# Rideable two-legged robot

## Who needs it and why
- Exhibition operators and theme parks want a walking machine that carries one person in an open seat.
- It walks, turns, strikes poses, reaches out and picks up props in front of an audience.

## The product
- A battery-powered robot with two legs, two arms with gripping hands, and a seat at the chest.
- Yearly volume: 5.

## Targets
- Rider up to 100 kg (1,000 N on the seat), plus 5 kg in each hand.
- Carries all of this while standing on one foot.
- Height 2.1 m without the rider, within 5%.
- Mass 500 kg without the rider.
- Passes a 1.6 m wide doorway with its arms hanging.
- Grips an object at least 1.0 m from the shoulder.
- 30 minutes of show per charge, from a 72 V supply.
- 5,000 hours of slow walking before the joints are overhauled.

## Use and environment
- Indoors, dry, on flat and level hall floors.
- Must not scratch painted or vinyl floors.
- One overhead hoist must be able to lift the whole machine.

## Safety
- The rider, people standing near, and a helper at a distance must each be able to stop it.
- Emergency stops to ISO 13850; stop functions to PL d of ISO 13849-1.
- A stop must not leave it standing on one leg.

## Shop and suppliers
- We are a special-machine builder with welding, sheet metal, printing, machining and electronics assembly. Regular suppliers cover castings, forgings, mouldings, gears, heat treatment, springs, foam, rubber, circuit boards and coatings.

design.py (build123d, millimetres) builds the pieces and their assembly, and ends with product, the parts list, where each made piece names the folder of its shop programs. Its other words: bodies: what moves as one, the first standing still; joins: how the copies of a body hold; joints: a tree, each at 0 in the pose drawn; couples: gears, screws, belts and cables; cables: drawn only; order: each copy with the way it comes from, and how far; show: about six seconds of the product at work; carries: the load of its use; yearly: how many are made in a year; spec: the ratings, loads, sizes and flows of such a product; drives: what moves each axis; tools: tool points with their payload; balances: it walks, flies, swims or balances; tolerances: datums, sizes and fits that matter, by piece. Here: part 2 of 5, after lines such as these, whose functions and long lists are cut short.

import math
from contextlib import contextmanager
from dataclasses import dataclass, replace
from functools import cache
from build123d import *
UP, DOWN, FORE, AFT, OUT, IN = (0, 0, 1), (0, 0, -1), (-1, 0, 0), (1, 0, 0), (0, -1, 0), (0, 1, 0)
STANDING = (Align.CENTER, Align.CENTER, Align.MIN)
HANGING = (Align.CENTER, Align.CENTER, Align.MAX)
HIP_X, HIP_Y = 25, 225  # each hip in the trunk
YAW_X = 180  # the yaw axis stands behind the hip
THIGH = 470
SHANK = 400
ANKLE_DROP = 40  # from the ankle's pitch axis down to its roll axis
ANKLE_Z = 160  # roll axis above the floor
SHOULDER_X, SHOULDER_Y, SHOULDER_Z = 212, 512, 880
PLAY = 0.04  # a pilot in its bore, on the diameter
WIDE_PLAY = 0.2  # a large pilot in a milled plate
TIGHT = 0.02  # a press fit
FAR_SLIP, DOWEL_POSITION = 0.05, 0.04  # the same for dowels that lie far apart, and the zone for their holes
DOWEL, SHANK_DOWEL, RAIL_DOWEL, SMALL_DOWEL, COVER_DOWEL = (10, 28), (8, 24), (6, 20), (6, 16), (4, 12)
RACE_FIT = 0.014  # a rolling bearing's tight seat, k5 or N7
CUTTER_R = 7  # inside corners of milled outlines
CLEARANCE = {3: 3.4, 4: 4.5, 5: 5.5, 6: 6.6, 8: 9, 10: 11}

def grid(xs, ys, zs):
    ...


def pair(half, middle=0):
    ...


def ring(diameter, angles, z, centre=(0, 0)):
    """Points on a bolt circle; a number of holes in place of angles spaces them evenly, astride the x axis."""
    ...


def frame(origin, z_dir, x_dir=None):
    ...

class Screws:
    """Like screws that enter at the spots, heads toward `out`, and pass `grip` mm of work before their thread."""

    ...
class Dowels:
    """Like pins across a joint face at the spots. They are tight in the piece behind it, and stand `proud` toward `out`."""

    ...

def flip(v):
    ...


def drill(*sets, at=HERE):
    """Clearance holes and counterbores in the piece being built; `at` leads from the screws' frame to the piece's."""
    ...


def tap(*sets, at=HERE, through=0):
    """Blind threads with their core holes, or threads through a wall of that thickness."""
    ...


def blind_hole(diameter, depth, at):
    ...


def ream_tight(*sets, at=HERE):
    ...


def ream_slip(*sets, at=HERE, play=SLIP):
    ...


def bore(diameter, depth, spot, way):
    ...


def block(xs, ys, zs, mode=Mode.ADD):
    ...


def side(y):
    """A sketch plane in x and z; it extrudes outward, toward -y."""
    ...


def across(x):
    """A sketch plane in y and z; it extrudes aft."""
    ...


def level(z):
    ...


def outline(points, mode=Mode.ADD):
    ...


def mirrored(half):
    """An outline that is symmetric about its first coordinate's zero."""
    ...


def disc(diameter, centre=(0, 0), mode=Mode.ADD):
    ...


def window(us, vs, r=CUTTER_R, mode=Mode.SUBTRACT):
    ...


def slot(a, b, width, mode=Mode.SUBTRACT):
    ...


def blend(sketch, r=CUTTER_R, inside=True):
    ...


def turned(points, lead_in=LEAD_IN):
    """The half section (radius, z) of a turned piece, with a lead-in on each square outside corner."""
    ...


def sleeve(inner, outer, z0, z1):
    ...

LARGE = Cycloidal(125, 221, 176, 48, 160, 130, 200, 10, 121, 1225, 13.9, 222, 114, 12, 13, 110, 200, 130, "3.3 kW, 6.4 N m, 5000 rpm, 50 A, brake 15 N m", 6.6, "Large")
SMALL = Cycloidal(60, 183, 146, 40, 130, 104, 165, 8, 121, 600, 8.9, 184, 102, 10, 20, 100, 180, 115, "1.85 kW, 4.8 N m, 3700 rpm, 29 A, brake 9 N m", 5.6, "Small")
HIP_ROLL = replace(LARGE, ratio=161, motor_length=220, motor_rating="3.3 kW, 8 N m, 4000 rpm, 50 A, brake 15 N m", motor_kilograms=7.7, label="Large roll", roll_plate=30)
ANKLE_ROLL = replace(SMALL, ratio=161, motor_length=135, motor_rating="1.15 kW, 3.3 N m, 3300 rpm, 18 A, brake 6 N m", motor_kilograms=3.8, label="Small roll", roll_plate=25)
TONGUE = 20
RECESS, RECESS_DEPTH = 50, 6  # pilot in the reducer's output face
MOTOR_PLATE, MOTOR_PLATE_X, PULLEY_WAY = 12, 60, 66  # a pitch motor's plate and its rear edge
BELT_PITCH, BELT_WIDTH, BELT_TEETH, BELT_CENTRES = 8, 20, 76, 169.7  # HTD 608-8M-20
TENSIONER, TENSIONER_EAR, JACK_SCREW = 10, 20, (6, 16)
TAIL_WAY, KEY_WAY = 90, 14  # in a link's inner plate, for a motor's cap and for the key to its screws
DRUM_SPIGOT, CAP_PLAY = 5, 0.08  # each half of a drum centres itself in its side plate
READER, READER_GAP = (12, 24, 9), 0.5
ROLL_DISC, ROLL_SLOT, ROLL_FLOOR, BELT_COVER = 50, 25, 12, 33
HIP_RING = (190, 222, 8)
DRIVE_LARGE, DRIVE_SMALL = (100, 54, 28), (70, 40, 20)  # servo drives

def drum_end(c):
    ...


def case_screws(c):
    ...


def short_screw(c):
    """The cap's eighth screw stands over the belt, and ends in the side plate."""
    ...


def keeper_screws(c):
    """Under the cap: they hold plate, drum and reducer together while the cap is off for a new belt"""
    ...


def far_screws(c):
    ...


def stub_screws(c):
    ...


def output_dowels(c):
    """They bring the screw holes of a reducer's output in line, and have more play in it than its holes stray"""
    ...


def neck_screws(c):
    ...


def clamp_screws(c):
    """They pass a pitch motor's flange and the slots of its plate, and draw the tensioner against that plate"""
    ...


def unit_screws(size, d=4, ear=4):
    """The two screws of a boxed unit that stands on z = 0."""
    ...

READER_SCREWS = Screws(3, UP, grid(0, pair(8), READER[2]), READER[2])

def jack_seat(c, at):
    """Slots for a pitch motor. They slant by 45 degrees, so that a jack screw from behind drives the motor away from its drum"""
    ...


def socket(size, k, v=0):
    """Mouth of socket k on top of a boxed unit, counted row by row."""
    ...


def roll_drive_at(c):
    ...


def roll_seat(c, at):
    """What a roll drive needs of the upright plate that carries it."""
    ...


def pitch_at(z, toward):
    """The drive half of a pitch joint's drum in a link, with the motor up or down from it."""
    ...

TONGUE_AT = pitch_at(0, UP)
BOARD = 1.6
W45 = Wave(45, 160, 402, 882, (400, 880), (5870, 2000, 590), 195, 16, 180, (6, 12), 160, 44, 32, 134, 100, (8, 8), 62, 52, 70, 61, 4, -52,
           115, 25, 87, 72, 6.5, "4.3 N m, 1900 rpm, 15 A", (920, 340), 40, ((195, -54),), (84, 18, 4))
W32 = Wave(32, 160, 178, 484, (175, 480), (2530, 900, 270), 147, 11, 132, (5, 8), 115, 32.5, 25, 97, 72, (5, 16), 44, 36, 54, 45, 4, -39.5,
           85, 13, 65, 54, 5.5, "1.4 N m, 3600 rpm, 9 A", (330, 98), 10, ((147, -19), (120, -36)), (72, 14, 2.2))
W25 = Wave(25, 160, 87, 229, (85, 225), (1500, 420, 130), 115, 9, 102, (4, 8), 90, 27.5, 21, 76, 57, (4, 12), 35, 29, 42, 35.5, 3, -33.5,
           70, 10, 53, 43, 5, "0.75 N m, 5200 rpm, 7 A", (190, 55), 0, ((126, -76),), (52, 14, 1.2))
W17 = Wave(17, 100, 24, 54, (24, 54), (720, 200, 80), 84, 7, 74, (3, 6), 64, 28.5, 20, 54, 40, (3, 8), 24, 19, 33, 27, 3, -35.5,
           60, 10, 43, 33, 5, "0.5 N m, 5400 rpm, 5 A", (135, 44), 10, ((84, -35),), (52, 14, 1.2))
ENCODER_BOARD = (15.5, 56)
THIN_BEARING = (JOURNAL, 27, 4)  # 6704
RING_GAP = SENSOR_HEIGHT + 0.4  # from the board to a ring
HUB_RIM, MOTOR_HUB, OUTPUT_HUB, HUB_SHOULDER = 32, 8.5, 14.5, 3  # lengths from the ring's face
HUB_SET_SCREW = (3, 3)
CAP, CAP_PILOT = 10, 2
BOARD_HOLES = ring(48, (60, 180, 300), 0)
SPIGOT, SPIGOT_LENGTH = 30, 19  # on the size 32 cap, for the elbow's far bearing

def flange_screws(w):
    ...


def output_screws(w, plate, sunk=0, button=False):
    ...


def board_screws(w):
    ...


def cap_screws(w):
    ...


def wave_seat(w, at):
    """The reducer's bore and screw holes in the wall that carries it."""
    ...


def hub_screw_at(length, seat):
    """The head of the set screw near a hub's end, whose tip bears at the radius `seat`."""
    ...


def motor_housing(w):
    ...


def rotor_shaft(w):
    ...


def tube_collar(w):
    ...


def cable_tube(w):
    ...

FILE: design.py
def motor_cap(w):
    """It carries the board and the output ring's bearing, and so sets the gap between them."""
    pilot, top, floor = (w.stator - PLAY) / 2, w.board_z, w.board_z - RING_GAP - HUB_SHOULDER
    race, hole, lip, tip = (THIN_BEARING[1] + TIGHT) / 2, THIN_BEARING[1] / 2 - 1, floor - THIN_BEARING[2], w.end - SPIGOT_LENGTH
    nose = [(hole, w.end)]
    if w is W32:  # shut, since no cable passes the shoulder roll or the elbow
        nose = [(SPIGOT / 2 + 1.5, w.end), (SPIGOT / 2 + 1.5, tip + 7), ((SPIGOT + RACE_FIT) / 2, tip + 7), ((SPIGOT + RACE_FIT) / 2, tip), (0, tip), (0, w.end - 7), (hole, w.end - 7)]
    with BuildPart() as cap:
        revolve(turned([(hole, lip), (race, lip), (race, floor), (21, floor), (21, top), (pilot, top), (pilot, top - CAP_PILOT), (w.case / 2, top - CAP_PILOT),
                        (w.case / 2, w.end), *nose], 0.4), Axis.Z)
        drill(cap_screws(w))
        tap(board_screws(w), through=CAP)
        if w is W32:  # the way to the output hub's set screw
            bore(CLEARANCE[HUB_SET_SCREW[0]], SPIGOT, (0, 0, top - RING_GAP - hub_screw_at(OUTPUT_HUB, 0).position.Z), AFT)
    return cap.part


def make_encoder_board():
    with BuildPart() as board:
        with BuildSketch():
            disc(ENCODER_BOARD[1])
            disc(ENCODER_BOARD[0], mode=Mode.SUBTRACT)
            with Locations(*BOARD_HOLES):
                Circle(3.2 / 2, mode=Mode.SUBTRACT)
        extrude(amount=BOARD)
    return board.part


def make_motor_housing_45():
    return motor_housing(W45)


def make_motor_housing_32():
    return motor_housing(W32)


def make_motor_housing_25():
    return motor_housing(W25)


def make_motor_housing_17():
    return motor_housing(W17)


def make_rotor_shaft_45():
    return rotor_shaft(W45)


def make_rotor_shaft_32():
    return rotor_shaft(W32)


def make_rotor_shaft_25():
    return rotor_shaft(W25)


def make_rotor_shaft_17():
    return rotor_shaft(W17)


def make_tube_collar_45():
    return tube_collar(W45)


def make_tube_collar_32():
    return tube_collar(W32)


def make_tube_collar_25():
    return tube_collar(W25)


def make_tube_collar_17():
    return tube_collar(W17)


def make_cable_tube_45():
    return cable_tube(W45)


def make_cable_tube_32():
    return cable_tube(W32)


def make_cable_tube_25():
    return cable_tube(W25)


def make_cable_tube_17():
    return cable_tube(W17)


def make_motor_cap_45():
    return motor_cap(W45)


def make_motor_cap_32():
    return motor_cap(W32)


def make_motor_cap_25():
    return motor_cap(W25)


def make_motor_cap_17():
    return motor_cap(W17)


# ---------------------------------------------------------------- hip yoke

PELVIS_Z, PELVIS = 312, 40  # underside and thickness
YOKE_TOP_Z = 280
YOKE_TOP, YOKE_Y, GUSSET = 44, 88, 12
HIP_ROLL_X = 250  # output face of the roll reducer
YOKE_BACK_X = (HIP_ROLL_X + LARGE.flange, HIP_ROLL_X + LARGE.flange + HIP_ROLL.roll_plate)
YOKE_LOW_Z = YOKE_TOP_Z - YOKE_TOP
YAW_AT = frame((YAW_X, 0, PELVIS_Z + PELVIS + W45.flange_thick), DOWN, IN)  # the unit's flange lies on the pelvis
HIP_ROLL_AT = frame((HIP_ROLL_X, 0, 0), AFT, UP)

# A crossed roller ring under the pelvis carries the leg: 1850 N m of tilt on one foot and 3100 at the roll drive's peak, of a static rating of 10 000.
# The strain wave unit only turns it, by four pins that slide in the yoke top.
YAW_RING, YAW_RING_FACES, YAW_RING_CIRCLES = (130, 205, 25.4), (159, 174), (145, 190)  # XSU 08 0168
YAW_BOSS, YAW_SPIGOT, YAW_FLOAT = 8, 3, 1
YAW_RING_AT = Pos(YAW_X, 0, YOKE_TOP_Z + YAW_BOSS)
YAW_OUTER_AT = YAW_RING_AT * Rot(0, 0, 6.5)  # its screws pass between those of the unit and of the trunk's side
YAW_INNER_SCREWS = Screws(8, DOWN, ring(YAW_RING_CIRCLES[0], 12, -YAW_BOSS - YOKE_TOP), YAW_BOSS + YOKE_TOP, 28, length=35)
YAW_OUTER_SCREWS = Screws(6, DOWN, ring(YAW_RING_CIRCLES[1], 12, 0), YAW_RING[2], 6.4)
YAW_UNIT_SCREWS = Screws(6, UP, ring(W45.flange_circle, 12, W45.flange_thick + PELVIS), PELVIS + W45.flange_thick + W45.wall, 16.5)
COUPLER = (78, 120, YAW_AT.position.Z - W45.out_z - YOKE_TOP_Z - YAW_BOSS - YAW_SPIGOT - YAW_FLOAT)
YAW_SCREWS = output_screws(W45, COUPLER[2], 28)  # tightened last, through the yoke top
YAW_PINS = Dowels(DOWEL, UP, ring(W45.output_circle, range(0, 360, 90), W45.out_z + COUPLER[2]), 14)
GUSSET_OUTLINE = [(YAW_X - 10, YOKE_TOP_Z), (YOKE_BACK_X[1], YOKE_TOP_Z), (YOKE_BACK_X[1], 77), (YOKE_BACK_X[0], 77), (YOKE_BACK_X[0], 95), (YAW_X - 10, 230)]
GUSSET_MID = YOKE_TOP_Z - YOKE_TOP / 2
GUSSET_TOP_SCREWS = Screws(8, OUT, grid((YAW_X, 218, 256, 294, 312), -YOKE_Y - GUSSET, pair(13.5, GUSSET_MID)), GUSSET, button=True)
GUSSET_BACK_SCREWS = Screws(10, OUT, grid(sum(YOKE_BACK_X) / 2, -YOKE_Y - GUSSET, (107, 128, 149, 170, 207)), GUSSET, button=True)
# The dowels alone bear the hip pitch's peak, with 9 to 13 kN each.
GUSSET_TOP_DOWELS = Dowels(DOWEL, OUT, grid((YAW_X, 275), -YOKE_Y, GUSSET_MID), GUSSET)
GUSSET_BACK_DOWELS = Dowels(DOWEL, OUT, grid(sum(YOKE_BACK_X) / 2, -YOKE_Y, (88, 225)), GUSSET)
YOKE_WAY = (69, 190)
POST_Z, POST_LENGTH = -(HIP_RING[1] + READER[0]) / 2 - READER_GAP, 47  # carries the roll encoder's reader
POST_SCREWS = Screws(4, AFT, grid(YOKE_BACK_X[1], pair(7), POST_Z), HIP_ROLL.roll_plate, 4.3)
ROLL_READER_AT = frame((YOKE_BACK_X[0] - POST_LENGTH, 0, POST_Z), FORE, DOWN)


def make_yaw_ring(outer):
    """One ring of the sealed crossed roller bearing; the inner one carries the rollers and seals"""
    d, big, width = YAW_RING
    with BuildPart() as part:
        if outer:
            revolve(turned(sleeve(YAW_RING_FACES[1], big, 0, width)), Axis.Z)
            drill(YAW_OUTER_SCREWS)
        else:
            revolve(turned(sleeve(d, YAW_RING_FACES[0], 0, width)), Axis.Z)
            revolve(turned(sleeve(YAW_RING_FACES[0] - 1, YAW_RING_FACES[1] - 0.1, 1, width - 1), 0), Axis.Z)
            tap(YAW_INNER_SCREWS, through=YAW_INNER_SCREWS.depth)
    return part.part


def make_yaw_spacer():
    with BuildPart() as spacer:
        revolve(turned(sleeve(W45.body, W45.flange, -W45.wall, 0)), Axis.Z)
        drill(flange_screws(W45))
    return spacer.part


def make_yaw_coupler():
    with BuildPart() as coupler:
        revolve(turned(sleeve(*COUPLER[:2], W45.out_z, W45.out_z + COUPLER[2])), Axis.Z)
        drill(YAW_SCREWS)
        ream_tight(YAW_PINS)
    return coupler.part


def make_yoke_top():
    with BuildPart() as top:
        with BuildSketch(level(YOKE_LOW_Z)):
            disc(2 * YOKE_Y, (YAW_X, 0))
            outline([(YAW_X, -YOKE_Y), (YOKE_BACK_X[1], -YOKE_Y), (YOKE_BACK_X[1], YOKE_Y), (YAW_X, YOKE_Y)])
        extrude(amount=YOKE_TOP)
        with Locations(YAW_RING_AT):  # seat and pilot of the inner ring
            Cylinder(YAW_RING_FACES[0] / 2, YAW_BOSS, align=HANGING)
            Cylinder((YAW_RING[0] - CAP_PLAY) / 2, YAW_SPIGOT, align=STANDING)
        with BuildSketch(level(YOKE_LOW_Z)):  # a hollow, and ways for the key to the coupler's screws
            disc(COUPLER[0], (YAW_X, 0))
            for x, y, _ in ring(W45.output_circle, W45.output_screws[1], 0, (YAW_X, 0)):
                disc(CLEARANCE[8], (x, y))
        extrude(amount=YOKE_TOP + YAW_BOSS + YAW_SPIGOT, mode=Mode.SUBTRACT)
        with BuildSketch(level(YOKE_TOP_Z)):
            window((YAW_X + YOKE_Y - 2, YOKE_BACK_X[1] - 10), pair(YOKE_Y - 26), 11, Mode.ADD)
        extrude(amount=12 - YOKE_TOP, mode=Mode.SUBTRACT)
        drill(YAW_INNER_SCREWS, at=YAW_RING_AT)
        ream_slip(YAW_PINS, at=YAW_AT)
        tap(GUSSET_TOP_SCREWS, GUSSET_TOP_SCREWS.opposite())
        ream_tight(GUSSET_TOP_DOWELS, GUSSET_TOP_DOWELS.opposite())
    return top.part


def make_yoke_back():
    with BuildPart() as back:
        with BuildSketch(across(YOKE_BACK_X[0])) as plate:
            disc(LARGE.drum)
            outline(mirrored([(16, POST_Z - 10), (16, 0), (YOKE_Y, 0), (YOKE_Y, YOKE_LOW_Z)]))
            blend(plate, 11)
        extrude(amount=HIP_ROLL.roll_plate)
        roll_seat(HIP_ROLL, HIP_ROLL_AT)
        tap(GUSSET_BACK_SCREWS, GUSSET_BACK_SCREWS.opposite())
        ream_tight(GUSSET_BACK_DOWELS, GUSSET_BACK_DOWELS.opposite())
        drill(POST_SCREWS)
        for y in pair(YOKE_WAY[0]):  # cable ways
            bore(14, HIP_ROLL.roll_plate, (YOKE_BACK_X[0], y, YOKE_WAY[1]), AFT)
    return back.part


def make_yoke_gusset():
    with BuildPart() as gusset:
        with BuildSketch(side(-YOKE_Y)) as sketch:
            outline(GUSSET_OUTLINE)
            blend(sketch, 11)
        extrude(amount=GUSSET)
        drill(GUSSET_TOP_SCREWS, GUSSET_BACK_SCREWS)
        bore(9, GUSSET, (228, -YOKE_Y, 186), OUT)
        ream_slip(GUSSET_TOP_DOWELS, GUSSET_BACK_DOWELS)
    return gusset.part


def make_reader_post():
    with BuildPart() as post:
        block((YOKE_BACK_X[0] - POST_LENGTH, YOKE_BACK_X[0]), pair(READER[1] / 2), pair(READER[0] / 2, POST_Z))
        tap(POST_SCREWS)
        tap(READER_SCREWS, at=ROLL_READER_AT)
    return post.part


def tongue_holes(c, at=TONGUE_AT):
    bore(RECESS, TONGUE, (0, -TONGUE / 2, 0), IN)
    drill(stub_screws(c), at=at)
    with Locations(*output_dowels(c).places(at)):
        Cylinder((output_dowels(c).d - TIGHT) / 2, TONGUE, align=HANGING, mode=Mode.SUBTRACT)


def make_hip_tongue():
    end = HIP_ROLL_X - ROLL_DISC + ROLL_SLOT
    neck = [(0, 72), (135, 72), (end - 35, 100), (end, 100)]
    with BuildPart() as tongue:
        with BuildSketch(side(TONGUE / 2)) as plate:
            disc(LARGE.drum - 4)
            outline([*neck, *[(x, -z) for x, z in neck[::-1]]])
            blend(plate, 25)
        extrude(amount=TONGUE)
        tongue_holes(LARGE, HIP_AT)
        tap(neck_screws(LARGE), at=HIP_ROLL_AT)
    return tongue.part


# ---------------------------------------------------------------- thigh

HIP_AT, KNEE_AT = pitch_at(0, DOWN), pitch_at(-THIGH, UP)
THIGH_Y = LARGE.plate_y + LARGE.plate
THIGH_MID = -THIGH / 2
# Rails and bars in front and the back behind close the side plates to a box, which the hip roll twists when the thigh is swung forward.
THIGH_FRONT, RAIL, THIGH_BACK_X, THIGH_BACK = -92, 38, 76, 12
RAIL_WIDTH = 20
BAR_Y = THIGH_Y - RAIL_WIDTH
THIGH_OUTLINE = [(THIGH_FRONT, 0), (90, 0), (90, -310), (LARGE.drum / 2, -390), (LARGE.drum / 2, -THIGH), (THIGH_FRONT, -THIGH)]
RAIL_Z, BAR_Z, BAR = pair(161, THIGH_MID), pair(133, THIGH_MID), 40
THIGH_BACK_Z, THIGH_BACK_NOTCH = (-290, -130), 20
THIGH_BACK_WINDOW = ((40, 100), pair(48, sum(THIGH_BACK_Z) / 2))  # for the feeds of hip pitch and knee
THIGH_COVER, THIGH_CLIP = 3, 30
RAIL_RECESS = (16, 88, 3)  # two in each rail's outer face
SPINE_Z = pair(25, sum(THIGH_BACK_Z) / 2)  # where the motor plate meets the back, between the jack screws
THIGH_MOTOR_Y = -TONGUE / 2 - LARGE.flange
RAIL_SCREWS = Screws(5, FORE, grid(THIGH_FRONT - RAIL, LARGE.plate / 2 - THIGH_Y, (THIGH_MID, *pair(108, THIGH_MID))), RAIL, 22)
RAIL_DOWELS = Dowels(RAIL_DOWEL, FORE, grid(THIGH_FRONT, LARGE.plate / 2 - THIGH_Y, (*BAR_Z, *pair(153, THIGH_MID))), RAIL_DOWEL[1] / 2)  # they bear the shear, and the screws only clamp
BAR_SCREWS = Screws(6, OUT, grid(pair(9, THIGH_FRONT - RAIL / 2), -THIGH_Y, [z for bar in BAR_Z for z in pair(10, bar)]), RAIL_WIDTH, button=True)
THIGH_COVER_SCREWS = Screws(4, FORE, grid(THIGH_FRONT - RAIL - THIGH_COVER, pair(THIGH_Y - LARGE.plate / 2), (*pair(93, THIGH_MID), *pair(31, THIGH_MID))), THIGH_COVER, button=True)
THIGH_BACK_SCREWS = Screws(6, OUT, grid(THIGH_BACK_X + THIGH_BACK / 2, -THIGH_Y, [z for half in (56, 71) for z in pair(half, sum(THIGH_BACK_Z) / 2)]), LARGE.plate, button=True, length=25)
EAR_SCREWS = Screws(6, FORE, grid(THIGH_FRONT - RAIL, THIGH_MOTOR_Y - MOTOR_PLATE / 2, BAR_Z), RAIL, 18)
SPINE_SCREWS = Screws(6, AFT, grid(THIGH_BACK_X + THIGH_BACK, THIGH_MOTOR_Y - MOTOR_PLATE / 2, pair(15, sum(THIGH_BACK_Z) / 2)), THIGH_BACK, button=True, length=25)
THIGH_DRIVES = [frame((-92, THIGH_MOTOR_Y, z), IN, DOWN) for z in pair(55, THIGH_MID)[::-1]]
# Guards close the belts' rooms at the back. Each lies on its motor plate's edge, with x along that edge toward the drum and z outward
BELT_GUARD = 2
THIGH_GUARDS = [frame((MOTOR_PLATE_X + BELT_GUARD / 2, THIGH_MOTOR_Y, z), OUT, way) for z, way in zip(pair(120, THIGH_MID), (DOWN, UP))]
THIGH_GUARD_SCREWS, SHANK_GUARD_SCREWS = (Screws(4, IN, grid(xs, BELT_GUARD / 2, MOTOR_PLATE / 2), BELT_GUARD, button=True, length=10) for xs in ((-19, 3), (-65, 55)))


def guard_screws(screws, at):
    """The two screws of the belt guard at that place, in its link."""
    spots = [(MOTOR_PLATE_X + BELT_GUARD, p.position.Y, p.position.Z) for p in screws.places(0, at)]
    return Screws(4, AFT, spots, BELT_GUARD, button=True, length=screws.length)


def belt_guard(points, screws, jack_way=0):
    with BuildPart() as guard:
        with BuildSketch(side(BELT_GUARD / 2)) as sketch:
            outline(points)
            fillet(sketch.vertices(), 2)
            if jack_way:
                disc(jack_way, (0, MOTOR_PLATE / 2), Mode.SUBTRACT)
        extrude(amount=BELT_GUARD)
        drill(screws)
    return guard.part


def make_thigh_guard():
    width = LARGE.plate_y + THIGH_MOTOR_Y - 1
    return belt_guard([(-24, 0), (19, 0), (19, width), (-92, width), (-92, MOTOR_PLATE + 1), (-24, MOTOR_PLATE + 1)], THIGH_GUARD_SCREWS)


def drum_seat(c, z, at, inner):
    """What a pitch joint needs of a side plate. The inner plate lets the motor's cap through, and a long key to its four screws."""
    bore(c.pilot, c.plate, (0, -c.plate_y, z), OUT)
    if inner:
        drill(far_screws(c), at=at)
        for (x, y, _), d in (((0, 0, 0), TAIL_WAY), *[(p, KEY_WAY) for p in clamp_screws(c).spots]):
            with Locations(at * Pos(BELT_CENTRES + x, y, drum_end(c))):
                Cylinder(d / 2, c.plate, align=STANDING, mode=Mode.SUBTRACT)
    else:
        drill(case_screws(c), keeper_screws(c), at=at)
        tap(short_screw(c), at=at, through=c.plate)


def thigh_plate(inner):
    with BuildPart() as plate:
        with BuildSketch(side(-LARGE.plate_y)) as sketch:
            outline(THIGH_OUTLINE)
            for z in (0, -THIGH):
                disc(LARGE.drum, (0, z))
            blend(sketch, 11)
        extrude(amount=LARGE.plate)
        drum_seat(LARGE, 0, HIP_AT, inner)
        drum_seat(LARGE, -THIGH, KNEE_AT, inner)
        drill(THIGH_BACK_SCREWS)
        tap(RAIL_SCREWS)
        ream_tight(RAIL_DOWELS)
    return plate.part


def make_thigh_plate():
    return thigh_plate(False)


def make_inner_thigh_plate():
    return thigh_plate(True)


def make_thigh_rail():
    with BuildPart() as rail:
        block((THIGH_FRONT - RAIL, THIGH_FRONT), (-THIGH_Y, -BAR_Y), RAIL_Z)
        with BuildSketch(side(-THIGH_Y)):
            with Locations(*[(THIGH_FRONT - RAIL / 2, z) for z in pair(54, THIGH_MID)]):
                RectangleRounded(*RAIL_RECESS[:2], 6)
        extrude(amount=-RAIL_RECESS[2], mode=Mode.SUBTRACT)
        drill(RAIL_SCREWS, BAR_SCREWS)
        ream_slip(RAIL_DOWELS, play=FAR_SLIP)
        tap(THIGH_COVER_SCREWS)
    return rail.part


def make_thigh_bar():
    with BuildPart() as bar:
        block((THIGH_FRONT - RAIL, THIGH_FRONT), pair(BAR_Y), pair(BAR / 2, BAR_Z[1]))
        with BuildSketch(across(THIGH_FRONT)):
            window(pair(-THIGH_MOTOR_Y - 6), pair(BAR / 2 - 6, BAR_Z[1]), mode=Mode.ADD)
        extrude(amount=6 - RAIL, mode=Mode.SUBTRACT)
        tap(BAR_SCREWS, BAR_SCREWS.opposite())
        drill(EAR_SCREWS)
    return bar.part


def make_thigh_cover():
    with BuildPart() as cover:
        with BuildSketch(across(THIGH_FRONT - RAIL - THIGH_COVER)) as sheet:
            with Locations((0, THIGH_MID)):
                Rectangle(2 * THIGH_Y, RAIL_Z[1] - RAIL_Z[0])
            chamfer(sheet.vertices(), THIGH_CLIP)
        extrude(amount=THIGH_COVER)
        drill(THIGH_COVER_SCREWS)
    return cover.part


def make_thigh_back():
    with BuildPart() as back:
        with BuildSketch(across(THIGH_BACK_X)):
            outline(mirrored([(LARGE.plate_y, z) for z in THIGH_BACK_Z]))
            window(*THIGH_BACK_WINDOW)
            for z in (-BELT_CENTRES, sum(THIGH_BACK_Z) + BELT_CENTRES):  # the way to the hip's jack screw, for a left and a right leg
                disc(CLEARANCE[8], (THIGH_MOTOR_Y - MOTOR_PLATE / 2, z), Mode.SUBTRACT)
            for z in THIGH_BACK_Z:  # and to the lower screw of its belt guard
                disc(THIGH_BACK_NOTCH, (THIGH_MOTOR_Y - MOTOR_PLATE / 2, z), Mode.SUBTRACT)
        extrude(amount=THIGH_BACK)
        drill(SPINE_SCREWS)
        tap(THIGH_BACK_SCREWS, THIGH_BACK_SCREWS.opposite())
    return back.part


def make_thigh_motor_plate():
    ear, tab = BAR_Z[1] + 10, BAR_Z[1] - BAR / 2 - 4
    with BuildPart() as plate:
        with BuildSketch(side(THIGH_MOTOR_Y)) as sketch:
            outline([(THIGH_FRONT, ear), (MOTOR_PLATE_X, ear), (MOTOR_PLATE_X, SPINE_Z[1]), (THIGH_BACK_X, SPINE_Z[1]), (THIGH_BACK_X, SPINE_Z[0]),
                     (MOTOR_PLATE_X, SPINE_Z[0]), (MOTOR_PLATE_X, -THIGH - ear), (THIGH_FRONT, -THIGH - ear)])
            window((THIGH_FRONT - RAIL + 6, 0), (tab - 4, -THIGH - tab + 4), 3, Mode.ADD)
            for z in (0, -THIGH):
                disc(LARGE.drum + 4, (0, z), Mode.SUBTRACT)
            blend(sketch)
        extrude(amount=MOTOR_PLATE)
        for at in (HIP_AT, KNEE_AT):
            jack_seat(LARGE, at)
        for at in THIGH_DRIVES:
            tap(unit_screws(DRIVE_LARGE), at=at, through=MOTOR_PLATE)
        tap(EAR_SCREWS, SPINE_SCREWS, *[guard_screws(THIGH_GUARD_SCREWS, at) for at in THIGH_GUARDS])
    return plate.part


# ---------------------------------------------------------------- shank

ANKLE_AT = pitch_at(-SHANK, UP)
SHANK_Y = SMALL.plate_y + SMALL.plate
SHANK_FRONT, SHANK_WALL, SHANK_BACK_X, SHANK_TOP_X = -112, 8, 141, 100
SHANK_FRONT_Z, SHANK_TOP_Z = (-272, -80), (-149, -131)
SHANK_OUTLINE = [(SHANK_FRONT, SHANK_FRONT_Z[1]), (0, SHANK_FRONT_Z[1]), (SHANK_BACK_X, -94), (SHANK_BACK_X, -237), (92, -247), (72, -SHANK), (-50, -SHANK), (-70, -312), (SHANK_FRONT, -285)]
# The knee's tongue ends in a T foot. Its ten screws keep it shut up to 5000 N m sideways; one-foot stance asks 1200, and the roll drives' peaks 2200.
KNEE_TAB, KNEE_FOOT_Y, KNEE_FOOT, KNEE_SLOT, KNEE_ROOT = 90, 45, 16, 3, 6
KNEE_FOOT_Z = (SHANK_TOP_Z[1] - KNEE_SLOT, SHANK_TOP_Z[1] - KNEE_SLOT + KNEE_FOOT)
SHANK_BAR_X, SHANK_BAR = (-122, -98), 16
SHANK_MOTOR_Y = -TONGUE / 2 - SMALL.flange
KNEE_TAB_SCREWS = Screws(10, DOWN, grid((0, *pair(38), *pair(76)), pair(32), SHANK_TOP_Z[0]), SHANK_TOP_Z[1] - SHANK_TOP_Z[0] - KNEE_SLOT)
SHANK_TOP_SCREWS = Screws(8, OUT, grid((0, *pair(30), *pair(60), *pair(90)), -SHANK_Y, sum(SHANK_TOP_Z) / 2), SMALL.plate, 4.6, button=True)
SHANK_DOWELS = Dowels(SHANK_DOWEL, OUT, grid((*pair(45), *pair(75)), -SMALL.plate_y, sum(SHANK_TOP_Z) / 2), SMALL.plate)  # they alone bear the weight and the knee's peak, with up to 8 kN each
SHANK_FRONT_SCREWS = Screws(5, FORE, grid(SHANK_FRONT - SHANK_WALL, pair(SHANK_Y - SMALL.plate / 2), (-100, -180, -260)), SHANK_WALL, button=True)
SHANK_BAR_SCREWS = Screws(4, UP, grid(SHANK_FRONT - SHANK_WALL / 2, pair(28, -63), SHANK_FRONT_Z[1] + SHANK_BAR), SHANK_BAR, 4.3)
SHANK_MOTOR_SCREWS = Screws(6, UP, grid((-90, -25, 40), SHANK_MOTOR_Y - MOTOR_PLATE / 2, SHANK_TOP_Z[1]), SHANK_TOP_Z[1] - SHANK_TOP_Z[0], 6.3)
SHANK_DRIVE_AT = frame((-83, SHANK_MOTOR_Y, -221), IN, DOWN)
SHANK_GUARD_AT = frame((MOTOR_PLATE_X + BELT_GUARD / 2, SHANK_MOTOR_Y, BELT_CENTRES - SHANK), OUT, DOWN)


def make_knee_tongue():
    with BuildPart() as tongue:
        with BuildSketch(side(TONGUE / 2)) as plate:
            disc(LARGE.drum - 4)
            outline(mirrored([(KNEE_TAB, 0), (KNEE_TAB, KNEE_FOOT_Z[1])]))
            blend(plate, 25)
        extrude(amount=TONGUE)
        block(pair(KNEE_TAB), pair(KNEE_FOOT_Y), KNEE_FOOT_Z)
        fillet(tongue.edges().filter_by(Axis.X).sort_by_distance((0, 0, KNEE_FOOT_Z[1]))[:2], KNEE_ROOT)
        tongue_holes(LARGE)
        tap(KNEE_TAB_SCREWS, through=KNEE_FOOT)
    return tongue.part


def make_shank_guard():
    width = SMALL.plate_y + SHANK_MOTOR_Y - 1
    return belt_guard([(-80, 0), (97, 0), (97, width), (-80, width)], SHANK_GUARD_SCREWS, CLEARANCE[JACK_SCREW[0]])


def make_left_shank_top():
    with BuildPart() as top:
        block((SHANK_FRONT, SHANK_TOP_X), pair(SMALL.plate_y), SHANK_TOP_Z)
        block((SHANK_FRONT, SHANK_TOP_X), pair(KNEE_FOOT_Y + WIDE_PLAY / 2), (SHANK_TOP_Z[1] - KNEE_SLOT, SHANK_TOP_Z[1]), Mode.SUBTRACT)
        drill(KNEE_TAB_SCREWS, SHANK_MOTOR_SCREWS)
        tap(SHANK_TOP_SCREWS, SHANK_TOP_SCREWS.opposite())
        ream_tight(SHANK_DOWELS, SHANK_DOWELS.opposite())
    return top.part


def shank_plate(inner):
    with BuildPart() as plate:
        with BuildSketch(side(-SMALL.plate_y)) as sketch:
            outline(SHANK_OUTLINE)
            disc(SMALL.drum, (0, -SHANK))
            disc(LARGE.drum + 4, mode=Mode.SUBTRACT)
            blend(sketch, 11)
        extrude(amount=SMALL.plate)
        drum_seat(SMALL, -SHANK, ANKLE_AT, inner)
        drill(SHANK_TOP_SCREWS)
        ream_slip(SHANK_DOWELS)
        tap(SHANK_FRONT_SCREWS)
    return plate.part


def make_left_shank_plate():
    return shank_plate(False)


def make_right_inner_shank_plate():
    return shank_plate(True)

def make_shank_front():
    with BuildPart() as front:
        block((SHANK_FRONT - SHANK_WALL, SHANK_FRONT), pair(SHANK_Y), SHANK_FRONT_Z)
        drill(SHANK_FRONT_SCREWS)
        tap(SHANK_BAR_SCREWS, SHANK_BAR_SCREWS.opposite())
    return front.part


def make_shank_bar():
    with BuildPart() as bar:
        block(SHANK_BAR_X, (-SHANK_Y, -14), (SHANK_FRONT_Z[1], SHANK_FRONT_Z[1] + SHANK_BAR))
        drill(SHANK_BAR_SCREWS)
    return bar.part


def make_shank_motor_plate():
    with BuildPart() as plate:
        with BuildSketch(side(SHANK_MOTOR_Y)):
            outline([(SHANK_FRONT + 1, SHANK_TOP_Z[0]), (MOTOR_PLATE_X, SHANK_TOP_Z[0]), (MOTOR_PLATE_X, -292), (-60, -292), (SHANK_FRONT + 1, -261)])
        extrude(amount=MOTOR_PLATE)
        jack_seat(SMALL, ANKLE_AT)
        tap(unit_screws(DRIVE_LARGE), at=SHANK_DRIVE_AT, through=MOTOR_PLATE)
        tap(SHANK_MOTOR_SCREWS, guard_screws(SHANK_GUARD_SCREWS, SHANK_GUARD_AT))
    return plate.part


# ---------------------------------------------------------------- ankle and foot

HEEL_X, TOE_X = 255, -94  # output face of the roll reducer; front edge of the ankle's tongue
HEEL_AT, TOE_AT = frame((HEEL_X, 0, 0), AFT, UP), frame((TOE_X, 0, 0), FORE, UP)
ROLL_AXIS = Pos(0, 0, -ANKLE_DROP)
PAD, SHOE, SOLE, TOE_TIP = 4, 4, 32, 6
SOLE_Z = PAD + SHOE + SOLE - ANKLE_Z  # top of the sole
FOOT_X, FOOT_Y, WAIST = 120, 165, 72
SOLE_POCKET = 8  # shallow, since the waist carries the front toes' roll torque to the heel
TOE_SLOPE = math.degrees(math.atan2(SOLE - TOE_TIP, FOOT_Y - WAIST))
SOLE_QUARTER = [(0, WAIST), (165, WAIST), (232, FOOT_Y), (325, FOOT_Y), (255, 35), (255, 0)]  # from the middle of the foot
UPRIGHT, UPRIGHT_Z, UPRIGHT_TOP, UPRIGHT_BORE = 20, 2, 56, 76
TOE_DRUM, TOE_DRUM_END, TOE_ROOM, TOE_CAP = 104, 64, 84, 6
TOE_BEARING, TOE_BEARING_Z, TOE_FLOOR = (25, 52, 23), 18, 43  # BS2-2205, self-aligning
TOE_RING = (20, 50, 8)
TOE_PILOT = (12, 10)  # carries the shear from the axle into the tongue
TOE_READER_AT = Rot(0, 0, 180) * Pos(TOE_RING[1] / 2 + READER_GAP + READER[0] / 2, 0, TOE_FLOOR)
TOE_AXLE_SCREWS = Screws(8, UP, grid(pair(24), 0, 14), 14, 8.3)
TOE_SCREWS = Screws(5, UP, ring(94, 4, TOE_DRUM_END + TOE_CAP), TOE_DRUM_END + TOE_CAP - UPRIGHT_Z - UPRIGHT, button=True)
FRONT_SOLE_SCREWS = Screws(10, DOWN, grid(TOE_X - UPRIGHT_Z - UPRIGHT / 2, (0, *pair(50)), SOLE_Z - SOLE), SOLE, 14)
REAR_SOLE_SCREWS = Screws(10, DOWN, grid(HEEL_X + SMALL.flange + ANKLE_ROLL.roll_plate / 2, (*pair(20), *pair(56)), SOLE_Z - SOLE), SOLE, 14)
FRONT_SOLE_DOWELS = Dowels(DOWEL, UP, grid(FRONT_SOLE_SCREWS.spots[0][0], pair(25), SOLE_Z), 14)  # they set both ends of the roll axis in line
REAR_SOLE_DOWELS = Dowels(DOWEL, UP, grid(REAR_SOLE_SCREWS.spots[0][0], pair(38), SOLE_Z), 14)
TOE_WASHER = (8.4, 24, 2)  # ISO 7093
TOE_RING_SCREW = Screws(8, UP, [(0, 0, TOE_FLOOR + 1 + TOE_RING[2] + TOE_WASHER[2])], TOE_WASHER[2] + 0.5, button=True, length=12)
# The foot stands on a load cell in each toe. A steel shoe under each pair of toes carries their pads and takes the shear; on its very edge it bends
# through the gap and bears on the toe's tip. Places count from the middle of the foot
LOAD_CELL, LOAD_CELL_AT, SHOE_GAP = (26, 9), (256, 130), 0.5
SHOE_X, SHOE_SEAT_Y, PAD_Y = 205, 32, 95
FOOT_ENDS = [Pos(FOOT_X, 0, SOLE_Z - SOLE) * Rot(0, 0, turn) for turn in (0, 180)]  # heel and front
SHOE_SCREWS = Screws(5, DOWN, grid(244, pair(24), -SHOE), SHOE, button=True, length=16)
LEAD_WAY = (8, 6)  # width and depth of the grooves for the cells' leads
LEAD_WAYS = ([LOAD_CELL_AT, (214, 46), (214, 22), (236, 6), (285, 6)], [(-LOAD_CELL_AT[0], LOAD_CELL_AT[1]), (-190, 45), (-120, 30)])


def make_ankle_tongue():
    end = HEEL_X - ROLL_DISC + ROLL_SLOT
    neck = [(-30, 58), (150, 58), (end - 35, 80), (end, 80)]
    lug = [(TOE_X, -35), (TOE_X, 35), (TOE_X + 24, 96)]
    with BuildPart() as tongue:
        with BuildSketch(side(TONGUE / 2)) as plate:
            disc(SMALL.drum - 4)
            outline([(x, z - ANKLE_DROP) for x, z in [*lug, *neck, *[(x, -z) for x, z in neck[::-1]]]])
            blend(plate, 11)
        extrude(amount=TONGUE)
        tongue_holes(SMALL)
        tap(neck_screws(SMALL), at=ROLL_AXIS * HEEL_AT)
        tap(TOE_AXLE_SCREWS, at=ROLL_AXIS * TOE_AT)
        blind_hole(TOE_PILOT[0], TOE_PILOT[1] + 1, frame((TOE_X, 0, -ANKLE_DROP), AFT))
    return tongue.part


def make_toe_axle():
    journal, seat, end = (TOE_BEARING[0] + RACE_FIT) / 2, (TOE_RING[0] - PLAY) / 2, TOE_FLOOR + 0.5 + TOE_RING[2]
    pilot = (TOE_PILOT[0] - PLAY) / 2
    with BuildPart() as axle:
        revolve(turned([(0, -TOE_PILOT[1]), (pilot, -TOE_PILOT[1]), (pilot, 0), (35, 0), (35, TOE_AXLE_SCREWS.grip), (15.5, TOE_AXLE_SCREWS.grip), (15.5, TOE_BEARING_Z), (journal, TOE_BEARING_Z),
                        (journal, TOE_FLOOR + 1), (seat, TOE_FLOOR + 1), (seat, end), (0, end)]), Axis.Z)
        drill(TOE_AXLE_SCREWS)
        tap(TOE_RING_SCREW)
    return axle.part


def make_toe_drum():
    seat, spigot, race, lip = UPRIGHT_Z + UPRIGHT, (UPRIGHT_BORE - PLAY) / 2, TOE_BEARING[1] / 2, TOE_BEARING_Z + TOE_BEARING[2]
    with BuildPart() as drum:
        revolve(turned([(race, seat - 5), (spigot, seat - 5), (spigot, seat), (TOE_DRUM / 2, seat), (TOE_DRUM / 2, TOE_DRUM_END), (TOE_ROOM / 2, TOE_DRUM_END),
                        (TOE_ROOM / 2, TOE_FLOOR), (race - 3, TOE_FLOOR), (race - 3, lip), (race, lip)]), Axis.Z)
        drill(TOE_SCREWS)
        tap(READER_SCREWS, at=TOE_READER_AT)
        bore(7, TOE_DRUM / 2, (0, 0, TOE_FLOOR + 5), FORE)
    return drum.part


def make_toe_cap():
    spigot = (TOE_ROOM - PLAY) / 2
    with BuildPart() as cap:
        revolve(turned([(0, TOE_DRUM_END - 2), (spigot, TOE_DRUM_END - 2), (spigot, TOE_DRUM_END), (TOE_DRUM / 2, TOE_DRUM_END),
                        (TOE_DRUM / 2, TOE_DRUM_END + TOE_CAP), (0, TOE_DRUM_END + TOE_CAP)]), Axis.Z)
        drill(TOE_SCREWS)
    return cap.part


def make_front_upright():
    with BuildPart() as upright:
        with BuildSketch(across(TOE_X - UPRIGHT_Z - UPRIGHT)):
            outline(mirrored([(WAIST, SOLE_Z), (WAIST, UPRIGHT_TOP - 16), (WAIST - 26, UPRIGHT_TOP)]))
            disc(UPRIGHT_BORE, mode=Mode.SUBTRACT)
            with Locations(*grid(pair(38), pair(9, SOLE_Z + 19), 0)):
                Circle(CLEARANCE[6] / 2, mode=Mode.SUBTRACT)
        extrude(amount=UPRIGHT)
        tap(TOE_SCREWS, at=TOE_AT, through=UPRIGHT)
        tap(FRONT_SOLE_SCREWS)
        ream_slip(FRONT_SOLE_DOWELS)
    return upright.part


def make_rear_upright():
    with BuildPart() as upright:
        with BuildSketch(across(HEEL_X + SMALL.flange)) as plate:
            disc(SMALL.drum)
            outline(mirrored([(WAIST, SOLE_Z), (WAIST, 40), (54, BELT_CENTRES + 56)]))
            blend(plate, 11)
        extrude(amount=ANKLE_ROLL.roll_plate)
        roll_seat(ANKLE_ROLL, HEEL_AT)
        tap(REAR_SOLE_SCREWS)
        ream_slip(REAR_SOLE_DOWELS)
    return upright.part


def foot_print(plane):
    half = [*[(-x, y) for x, y in SOLE_QUARTER[-2:0:-1]], *SOLE_QUARTER[1:-1]]
    with BuildSketch(plane) as sketch:
        outline([(FOOT_X + x, y) for x, y in [*half, *[(x, -y) for x, y in half[::-1]]]])
        blend(sketch, 40)
        blend(sketch, 5, inside=False)
    return sketch.sketch


def make_sole():
    low = SOLE_Z - SOLE
    with BuildPart() as sole:
        extrude(foot_print(level(low)), SOLE, dir=UP)
        with BuildSketch(across(FOOT_X)):  # the toes fall away to their tips
            for way in pair(1):
                outline([(way * WAIST, SOLE_Z), (way * FOOT_Y, low + TOE_TIP), (way * FOOT_Y, SOLE_Z)])
        extrude(amount=400, both=True, mode=Mode.SUBTRACT)
        with BuildSketch(level(low)):
            window((-15, 215), pair(WAIST - 14), 14, Mode.ADD)
        extrude(amount=SOLE_POCKET, mode=Mode.SUBTRACT)
        for way in pair(1):  # the shoes touch the sole only in the middle
            block(pair(400, FOOT_X), (way * SHOE_SEAT_Y, way * FOOT_Y), (low, low + SHOE_GAP), Mode.SUBTRACT)
        with BuildSketch(Plane(FOOT_ENDS[0])):
            window((80, 280), pair(9), 4, Mode.ADD)
            for way in pair(1):
                for points in LEAD_WAYS:
                    for (x1, y1), (x2, y2) in zip(points, points[1:]):
                        slot((x1, way * y1), (x2, way * y2), LEAD_WAY[0], Mode.ADD)
        extrude(amount=LEAD_WAY[1], mode=Mode.SUBTRACT)
        for at in FOOT_ENDS:
            for y in pair(LOAD_CELL_AT[1]):
                bore(LOAD_CELL[0] + 0.4, LOAD_CELL[1], (at * Pos(LOAD_CELL_AT[0], y)).position, UP)
            tap(SHOE_SCREWS, at=at)
        drill(FRONT_SOLE_SCREWS, REAR_SOLE_SCREWS)
        ream_tight(FRONT_SOLE_DOWELS, REAR_SOLE_DOWELS)
    return sole.part


def toe_outline():
    """A toe's outline from the pad's inner edge to the tip."""
    root, tip, far_tip, far_root = SOLE_QUARTER[1:5]
    start, end = ((x1 + (x2 - x1) * (PAD_Y - y1) / (y2 - y1), PAD_Y) for (x1, y1), (x2, y2) in ((root, tip), (far_root, far_tip)))
    return [start, tip, far_tip, end]


def make_shoe():
    half = [(SHOE_X, WAIST - 12), *toe_outline()[:3], SOLE_QUARTER[4]]
    with BuildPart() as shoe:
        with BuildSketch(level(-SHOE)) as sketch:
            outline([*half, *[(x, -y) for x, y in half[::-1]]])
            blend(sketch, 40)
            blend(sketch, 5, inside=False)
        extrude(amount=SHOE)
        drill(SHOE_SCREWS)
    return shoe.part


def make_sole_pad():
    with BuildPart() as pad:
        with BuildSketch(side(PAD / 2)) as sketch:
            outline(toe_outline())
            fillet(sketch.vertices(), 5)
        extrude(amount=PAD)
    return pad.part


def make_load_cell():
    with BuildPart() as cell:
        revolve(turned([(0, 0), (5, 0), (5, 1.5), (LOAD_CELL[0] / 2, 1.5), (LOAD_CELL[0] / 2, LOAD_CELL[1]), (0, LOAD_CELL[1])]), Axis.Z)
    return cell.part


# ---------------------------------------------------------------- trunk and seat

TRUNK_Y, TRUNK_WALL = 330, 12  # inner faces of the sides
TRUNK_X, TRUNK_TOP_Z, TRUNK_TOP = (105, 325), 1020, 16
CHEST_X, CHEST_Z = TRUNK_X[0] - TRUNK_WALL, 372
BAY_X, BAY_Y, BAY_CORNER_X = -20, 225, 35
PELVIS_RIB_X = (70, 115)  # between the pelvis's two pockets, from hip to hip
SHELF_Z, SHELF = 520, 10
SEAT_Z, PAN, SEAT_FRONT = 576, 12, -233
SEAT_Y, SEAT_WALL, SEAT_RIM, SKIN = 309, 20, 30, 2
SEAT_ARC = (170, 590, 403)  # centre and radius of the walls' front edge
SEAT_WALL_LOW = (536, 575)  # lower edge, front and rear
RIM_HOLE, RIM_HOLE_ANGLES = (6.6, 8), (107, 174, 183)  # in the walls' front edge
CUSHION, POCKET_FLOOR = 25, 4
PANEL, COVER, POST_Y, POST = 4, 3, 210, (12, 30)
HATCH_Y, HATCH_Z, HATCH_BAR = 150, (362, 562), (180, 16, 8)
STRUT, STRUT_TOP_X = 24, -150
STOP_AT = frame((BAY_X - 2 * PANEL, 28, 468), FORE)
REAR_STOP_AT, RESET_AT, KEY_SWITCH_AT, CHARGING_AT = (frame((TRUNK_X[1] + COVER, y, z), AFT, way) for y, z, way in ((0, 800, UP), (-75, 860, UP), (-150, 800, IN), (-210, 800, UP)))
STATION, STATION_WALL, STATION_LID = (68, 68, 53), 2.5, 8  # the rider's stop, inside the left seat wall
STATION_X, STATION_Z = -90, 790
STATION_AT = frame((STATION_X, -SEAT_Y, STATION_Z), IN, UP)
STATION_SCREWS = Screws(4, UP, [(20, 27, STATION_WALL), (-20, -27, STATION_WALL)], STATION_WALL, length=12)
STATION_LID_SCREWS = Screws(4, UP, grid(pair(29), pair(29), STATION[2]), STATION_LID, button=True)
STATION_WAY, STATION_LEAD = (CHEST_X, -SEAT_Y - SEAT_WALL / 2, STATION_Z), 7
RADIO, RADIO_AT = (120, 70, 30), frame((TRUNK_X[1] + COVER, 150, 820), AFT, IN)  # the remote stop's receiver
STOP_HOLE, STOP_THREAD, STOP_NECK, STOP_DEPTH = 22.3, 22, 13, 47  # IEC 60947-5-1
BARREL = 32  # of the charging socket, behind the panel's face
KEY_NOTCH = (3.2, 12.95)  # keeps the key switch from turning, IEC 60947-5-1
SHOULDER_SEAT = frame((SHOULDER_X, -TRUNK_Y - TRUNK_WALL, SHOULDER_Z), OUT, DOWN)
SIDE_OUT = -TRUNK_Y - TRUNK_WALL
PELVIS_SCREWS = Screws(8, OUT, grid([HIP_X + YAW_X + 44 * k for k in range(-2, 3)], SIDE_OUT, pair(11, PELVIS_Z + PELVIS / 2)), TRUNK_WALL, button=True)
SHELF_SCREWS = Screws(5, OUT, grid((130, 215, 300), SIDE_OUT, SHELF_Z + SHELF / 2), TRUNK_WALL, button=True)
TOP_SCREWS = Screws(6, OUT, grid((130, 215, 300), SIDE_OUT, TRUNK_TOP_Z - TRUNK_TOP / 2), TRUNK_WALL, button=True)
CHEST_SCREWS = Screws(5, FORE, grid(CHEST_X, pair(TRUNK_Y + TRUNK_WALL / 2), [CHEST_Z + 24 + 100 * k for k in range(7)]), TRUNK_WALL, 3, button=True)
BACK_SCREWS = Screws(4, AFT, grid(TRUNK_X[1] + COVER, pair(TRUNK_Y + TRUNK_WALL / 2), (380, 580, 780, 980)), COVER, button=True)
WALL_SCREWS = Screws(8, AFT, grid(TRUNK_X[0], -SEAT_Y - SEAT_WALL / 2, (610, 720, 830, 940)), TRUNK_WALL, button=True)
PAN_SCREWS = Screws(6, OUT, grid((-205, -125, -45, 35), -SEAT_Y - SEAT_WALL, SEAT_Z + PAN / 2), SEAT_WALL, 6.3)
SKIN_SCREWS = Screws(4, OUT, [(x, -SEAT_Y - SEAT_WALL - SKIN, z) for x, z in ((80, 588), (80, 775), (80, 968), (-215, 555))], SKIN, button=True, length=10)
PAN_REAR_SCREWS = Screws(6, AFT, grid(TRUNK_X[0], (*pair(90), *pair(240)), SEAT_Z + PAN / 2), TRUNK_WALL, button=True)
PROP_SCREWS = Screws(6, UP, [(STRUT_TOP_X + 3, 0, SEAT_Z + PAN), *grid(BAY_X - POST[0] / 2, pair(POST_Y), SEAT_Z + PAN)], PAN, 6.3)
POST_FOOT_SCREWS = Screws(5, FORE, grid(BAY_X - POST[0], [y for post in pair(POST_Y) for y in pair(7.5, post)], pair(11, PELVIS_Z + PELVIS / 2)), POST[0], button=True)
STRUT_SCREWS = Screws(5, FORE, grid(BAY_X - 25, pair(6), pair(5.5, PELVIS_Z + 13)), 25, button=True)
BAY_SCREWS = Screws(4, FORE, grid(BAY_X - PANEL, (*pair(80), *pair(170)), PELVIS_Z + PELVIS / 2), PANEL, button=True)
HATCH_BARS = [frame((BAY_X - 2 * PANEL, 0, 380), FORE, IN), frame((BAY_X - 2 * PANEL, -138, 462), FORE, UP)]
HATCH_BAR_SCREWS = Screws(4, UP, grid(pair(HATCH_BAR[0] / 2 - 10), 0, HATCH_BAR[2]), HATCH_BAR[2] + PANEL, button=True, length=16)
HATCH_SCREWS = Screws(4, FORE, grid(BAY_X - 2 * PANEL, 138, (382, 542)), PANEL, button=True, length=8)
BAY_SLANT = math.degrees(math.atan2(BAY_Y - TRUNK_Y, BAY_CORNER_X - BAY_X))
SLANT_AT = Pos(BAY_X, -BAY_Y, 0) * Rot(0, 0, BAY_SLANT)  # x along the slanted face, y into the pelvis
SLANT_SCREWS = Screws(4, OUT, grid((22, 85), -COVER, pair(11, PELVIS_Z + PELVIS / 2)), COVER, button=True)
BAY_SIDE_SCREWS = Screws(4, OUT, grid(CHEST_X + TRUNK_WALL / 2, SIDE_OUT - COVER, (446, 546)), COVER, button=True)
HOIST, HOIST_Y = 16, 300  # threads for eye bolts DIN 580 M16, which are put in only to hoist the robot

# electric units
BATTERY, COMPUTER, CONVERTER, CONTACTOR, FUSE, BUS = (540, 180, 220), (190, 130, 55), (130, 70, 40), (90, 50, 52), (100, 36, 34), (224, 40, 28)
HUB, CONTROLLER, AMPLIFIER = (180, 68, 40), (110, 45, 100), (80, 36, 20)
SOCKETS = {BUS: (7, 1), HUB: (5, 2), COMPUTER: (5, 1), CONTROLLER: (7, 1), AMPLIFIER: (5, 1)}  # in a row, and rows
RESISTOR, INERTIAL = (200, 50, 26), (64, 40, 22)
SAFETY_BOARD, STANDOFF = (150, 100), 10
BATTERY_AT = frame((215, 0, SHELF_Z + SHELF), UP, IN)
BATTERY_SCREWS = unit_screws(BATTERY, 8, 6)
FUSE_POLE = 25  # the main fuse's holder stands on the battery's lid, with one pole on the plus terminal, so that no lead lies ahead of it
FUSE_AT = Pos(socket(BATTERY, 3)[0], FUSE_POLE, BATTERY[2]) * Rot(0, 0, 90)  # on the battery
FUSE_OUTLET = (FUSE_POLE, -FUSE[1] / 2 - 4, FUSE[2] / 2)
MAIN_Y = 300  # the battery's two leads pass the shelf and the chest plate in grommets
SHELF_WAYS, CHEST_WAYS = grid((165, 200), MAIN_Y, SHELF_Z), grid(CHEST_X, MAIN_Y, (475, 438))
CHEST_WINDOW, EDGE_GUARD = (pair(68), (388, 512)), (1.5, 2)  # the guard's thickness and lip
COMPUTER_AT = frame((TRUNK_X[0], 0, 880), AFT, UP)
RESISTOR_AT = frame((270, 0, TRUNK_TOP_Z - TRUNK_TOP), DOWN, IN)
INERTIAL_AT = frame((152, 0, PELVIS_Z + 10), UP, AFT)
SHOULDER_DRIVE_AT = frame((TRUNK_X[0], -130, 820), AFT, UP)
YAW_DRIVE_AT = frame((160, -105, SHELF_Z), DOWN, AFT)
BUS_AT = frame((32, 0, PELVIS_Z + 10), UP, IN)
HUB_AT = frame((212, -72, PELVIS_Z + 10), UP, AFT)
CONTROLLER_AT = frame((TRUNK_X[0], -100, 935), AFT, UP)
AMPLIFIER_AT = HEEL_AT * roll_drive_at(ANKLE_ROLL) * Pos(-105, 0, 0) * Rot(0, 0, 90)
LEG_WAYS = grid([204 + 30 * k for k in range(4)], -15, PELVIS_Z)  # the leg's cables leave through the pelvis's floor
LEG_GROMMET, GROMMET_WALL = (15, 24, 27, 1.5), 10  # slit; its hole passes a drive's plug, 22 across corners
BAY_UNITS = {"Converter": (CONVERTER, -115), "Contactor": (CONTACTOR, 100, 165)}
SAFETY_AT = frame((CHEST_X - STANDOFF, -225, 465), FORE, UP)
SAFETY_HOLES = grid(pair(SAFETY_BOARD[0] / 2 - 5), pair(SAFETY_BOARD[1] / 2 - 5), 0)
SAFETY_PLUGS = [*grid((0, *pair(42)), 40, BOARD + 12), *grid((*pair(48), 0), -42, BOARD + 9)]  # 24 V in, two hubs, two contactors, controller
SAFETY_SCREWS = Screws(3, UP, [(x, y, BOARD) for x, y, _ in SAFETY_HOLES], BOARD + STANDOFF)


def bay_at(y):
    return frame((CHEST_X, y, 450), FORE, UP)


def other_side(at):
    plane = Plane(at)
    return frame(flip(plane.origin), flip(plane.z_dir), flip(plane.x_dir))


def make_pelvis():
    with BuildPart() as pelvis:
        with BuildSketch(level(PELVIS_Z)):
            outline([(x, y) for y, x in mirrored([(BAY_Y, BAY_X), (TRUNK_Y, BAY_CORNER_X), (TRUNK_Y, TRUNK_X[1])])])
        extrude(amount=PELVIS)
        with BuildSketch(level(PELVIS_Z + 10)):
            window((PELVIS_RIB_X[1], TRUNK_X[1] - 15), pair(115), 14, Mode.ADD)
            window((BAY_X + 26, PELVIS_RIB_X[0]), pair(BAY_Y), 14, Mode.ADD)
        extrude(amount=PELVIS, mode=Mode.SUBTRACT)
        unit, outer_ring = (Pos(HIP_X, -HIP_Y, 0) * at for at in (YAW_AT, YAW_OUTER_AT))
        recess = outer_ring.position.Z + YAW_RING[2] - PELVIS_Z
        for y in pair(HIP_Y):  # pilots of the yaw unit and of its ring, and a relief over the inner ring
            for d, depth in ((W45.body + PLAY, PELVIS), (YAW_RING[1] + CAP_PLAY, recess), (W45.body + 6, recess + 1)):
                bore(d, depth, (HIP_X + YAW_X, y, PELVIS_Z), UP)
        for at in (unit, other_side(unit)):
            drill(YAW_UNIT_SCREWS, at=at)
        for at in (outer_ring, other_side(outer_ring)):
            tap(YAW_OUTER_SCREWS, at=at)
        for spot in (*LEG_WAYS, *map(flip, LEG_WAYS)):
            bore(LEG_GROMMET[1], PELVIS, spot, UP)
        tap(PELVIS_SCREWS, PELVIS_SCREWS.opposite(), POST_FOOT_SCREWS, STRUT_SCREWS, BAY_SCREWS)
        tap(SLANT_SCREWS, at=SLANT_AT)
        tap(SLANT_SCREWS.opposite(), at=other_side(SLANT_AT))
        for size, at in ((INERTIAL, INERTIAL_AT), (BUS, BUS_AT), (HUB, HUB_AT), (HUB, other_side(HUB_AT))):
            tap(unit_screws(size), at=at, through=10)
    return pelvis.part


def make_left_trunk_side():
    foot = CHEST_Z - CUTTER_R - 1
    with BuildPart() as plate:
        with BuildSketch(side(-TRUNK_Y)) as sketch:
            outline([(BAY_CORNER_X, PELVIS_Z), (TRUNK_X[1], PELVIS_Z), (TRUNK_X[1], TRUNK_TOP_Z), (TRUNK_X[0], TRUNK_TOP_Z), (TRUNK_X[0], foot), (BAY_CORNER_X, foot)])
            blend(sketch)
        extrude(amount=TRUNK_WALL)
        with BuildSketch(side(-TRUNK_Y)):  # pockets on the inside
            for zs in ((PELVIS_Z + PELVIS + 30, SHELF_Z - 12), (SHELF_Z + SHELF + 12, SHOULDER_Z - 130)):
                window((TRUNK_X[0] + 26, TRUNK_X[1] - 26), zs, 20, Mode.ADD)
        extrude(amount=TRUNK_WALL / 2, mode=Mode.SUBTRACT)
        wave_seat(W45, SHOULDER_SEAT)
        bore(11, TRUNK_WALL, (200, -TRUNK_Y, 665), OUT)
        drill(PELVIS_SCREWS, SHELF_SCREWS, TOP_SCREWS)
        tap(CHEST_SCREWS, BACK_SCREWS)
    return plate.part


def make_shoulder_spacer():
    with BuildPart() as spacer:
        revolve(turned(sleeve(W45.body, W45.flange, -W45.wall, -TRUNK_WALL)), Axis.Z)
        drill(flange_screws(W45))
    return spacer.part


def make_chest_plate():
    with BuildPart() as chest:
        with BuildSketch(across(CHEST_X)):
            outline(mirrored([(TRUNK_Y + TRUNK_WALL, CHEST_Z), (TRUNK_Y + TRUNK_WALL, TRUNK_TOP_Z)]))
            window(*CHEST_WINDOW)  # cable ways
            disc(STATION_LEAD, STATION_WAY[1:], Mode.SUBTRACT)
            for spot in CHEST_WAYS:
                disc(LEG_GROMMET[1], spot[1:], Mode.SUBTRACT)
        extrude(amount=TRUNK_WALL)
        with BuildSketch(across(CHEST_X + GROMMET_WALL)):  # thinned for the grommets
            slot(*[spot[1:] for spot in CHEST_WAYS], LEG_GROMMET[2] + 7, Mode.ADD)
        extrude(amount=TRUNK_WALL, mode=Mode.SUBTRACT)
        with BuildSketch(across(CHEST_X + POCKET_FLOOR)):  # pockets from behind: the wall between rider and battery stays shut
            for way in pair(1):
                for near, far, zs in ((15, 285, (610, 765)), (170, 285, (780, 990))):
                    window((way * near, way * far), zs, 20, Mode.ADD)
        extrude(amount=TRUNK_WALL, mode=Mode.SUBTRACT)
        drill(CHEST_SCREWS, WALL_SCREWS, WALL_SCREWS.opposite(), PAN_REAR_SCREWS)
        for size, *ys in BAY_UNITS.values():
            for y in ys:
                tap(unit_screws(size), at=bay_at(y), through=TRUNK_WALL)
        for size, at in ((COMPUTER, COMPUTER_AT), (CONTROLLER, CONTROLLER_AT), (DRIVE_SMALL, SHOULDER_DRIVE_AT), (DRIVE_SMALL, other_side(SHOULDER_DRIVE_AT))):
            tap(unit_screws(size), at=at, through=TRUNK_WALL)
        tap(SAFETY_SCREWS, at=SAFETY_AT, through=TRUNK_WALL)
        tap(BAY_SIDE_SCREWS, BAY_SIDE_SCREWS.opposite())
    return chest.part


def make_shelf():
    with BuildPart() as shelf:
        with BuildSketch(level(SHELF_Z)):
            outline([(x, y) for y, x in mirrored([(TRUNK_Y, x) for x in TRUNK_X])])
            for x in TRUNK_X:
                window(pair(40, x), pair(75))
            window((165, 265), pair(75))
            window((150, 280), pair(18, -295))
            for spot in SHELF_WAYS:
                disc(LEG_GROMMET[1], spot[:2], Mode.SUBTRACT)
        extrude(amount=SHELF)
        tap(SHELF_SCREWS, SHELF_SCREWS.opposite())
        tap(BATTERY_SCREWS, at=BATTERY_AT, through=SHELF)
        for at in (YAW_DRIVE_AT, other_side(YAW_DRIVE_AT)):
            tap(unit_screws(DRIVE_SMALL), at=at, through=SHELF)
    return shelf.part


def make_trunk_top():
    with BuildPart() as top:
        block(TRUNK_X, pair(TRUNK_Y), (TRUNK_TOP_Z - TRUNK_TOP, TRUNK_TOP_Z))
        with BuildSketch(level(TRUNK_TOP_Z - TRUNK_TOP)):
            window((TRUNK_X[0] + 12, 235), pair(124), 14, Mode.ADD)
            for y in pair(206):
                window((TRUNK_X[0] + 12, TRUNK_X[1] - 12), pair(68, y), 14, Mode.ADD)
        extrude(amount=TRUNK_TOP - 5, mode=Mode.SUBTRACT)
        tap(TOP_SCREWS, TOP_SCREWS.opposite())
        tap(unit_screws(RESISTOR), at=RESISTOR_AT)
        for y in pair(HOIST_Y):
            bore(HOIST, TRUNK_TOP, (TRUNK_X[0] + 40, y, TRUNK_TOP_Z), DOWN)
    return top.part


def make_back_cover():
    with BuildPart() as cover:
        with BuildSketch(across(TRUNK_X[1])):
            window(pair(TRUNK_Y + TRUNK_WALL), (PELVIS_Z, TRUNK_TOP_Z), 4, Mode.ADD)
            with Locations((KEY_SWITCH_AT.position.Y, KEY_SWITCH_AT.position.Z + KEY_NOTCH[1] / 2)):
                Rectangle(*KEY_NOTCH, mode=Mode.SUBTRACT)
            for z in (400, 420, 440, 460, 900, 920, 940, 960):  # vents
                for y in (0, *pair(150)):
                    slot((y - 55, z), (y + 55, z), 7)
        extrude(amount=COVER)
        for at in (REAR_STOP_AT, RESET_AT, KEY_SWITCH_AT, CHARGING_AT, RADIO_AT):
            bore(STOP_HOLE, COVER, at.position, FORE)
        tap(unit_screws(RADIO), at=RADIO_AT, through=COVER)
        drill(BACK_SCREWS)
    return cover.part
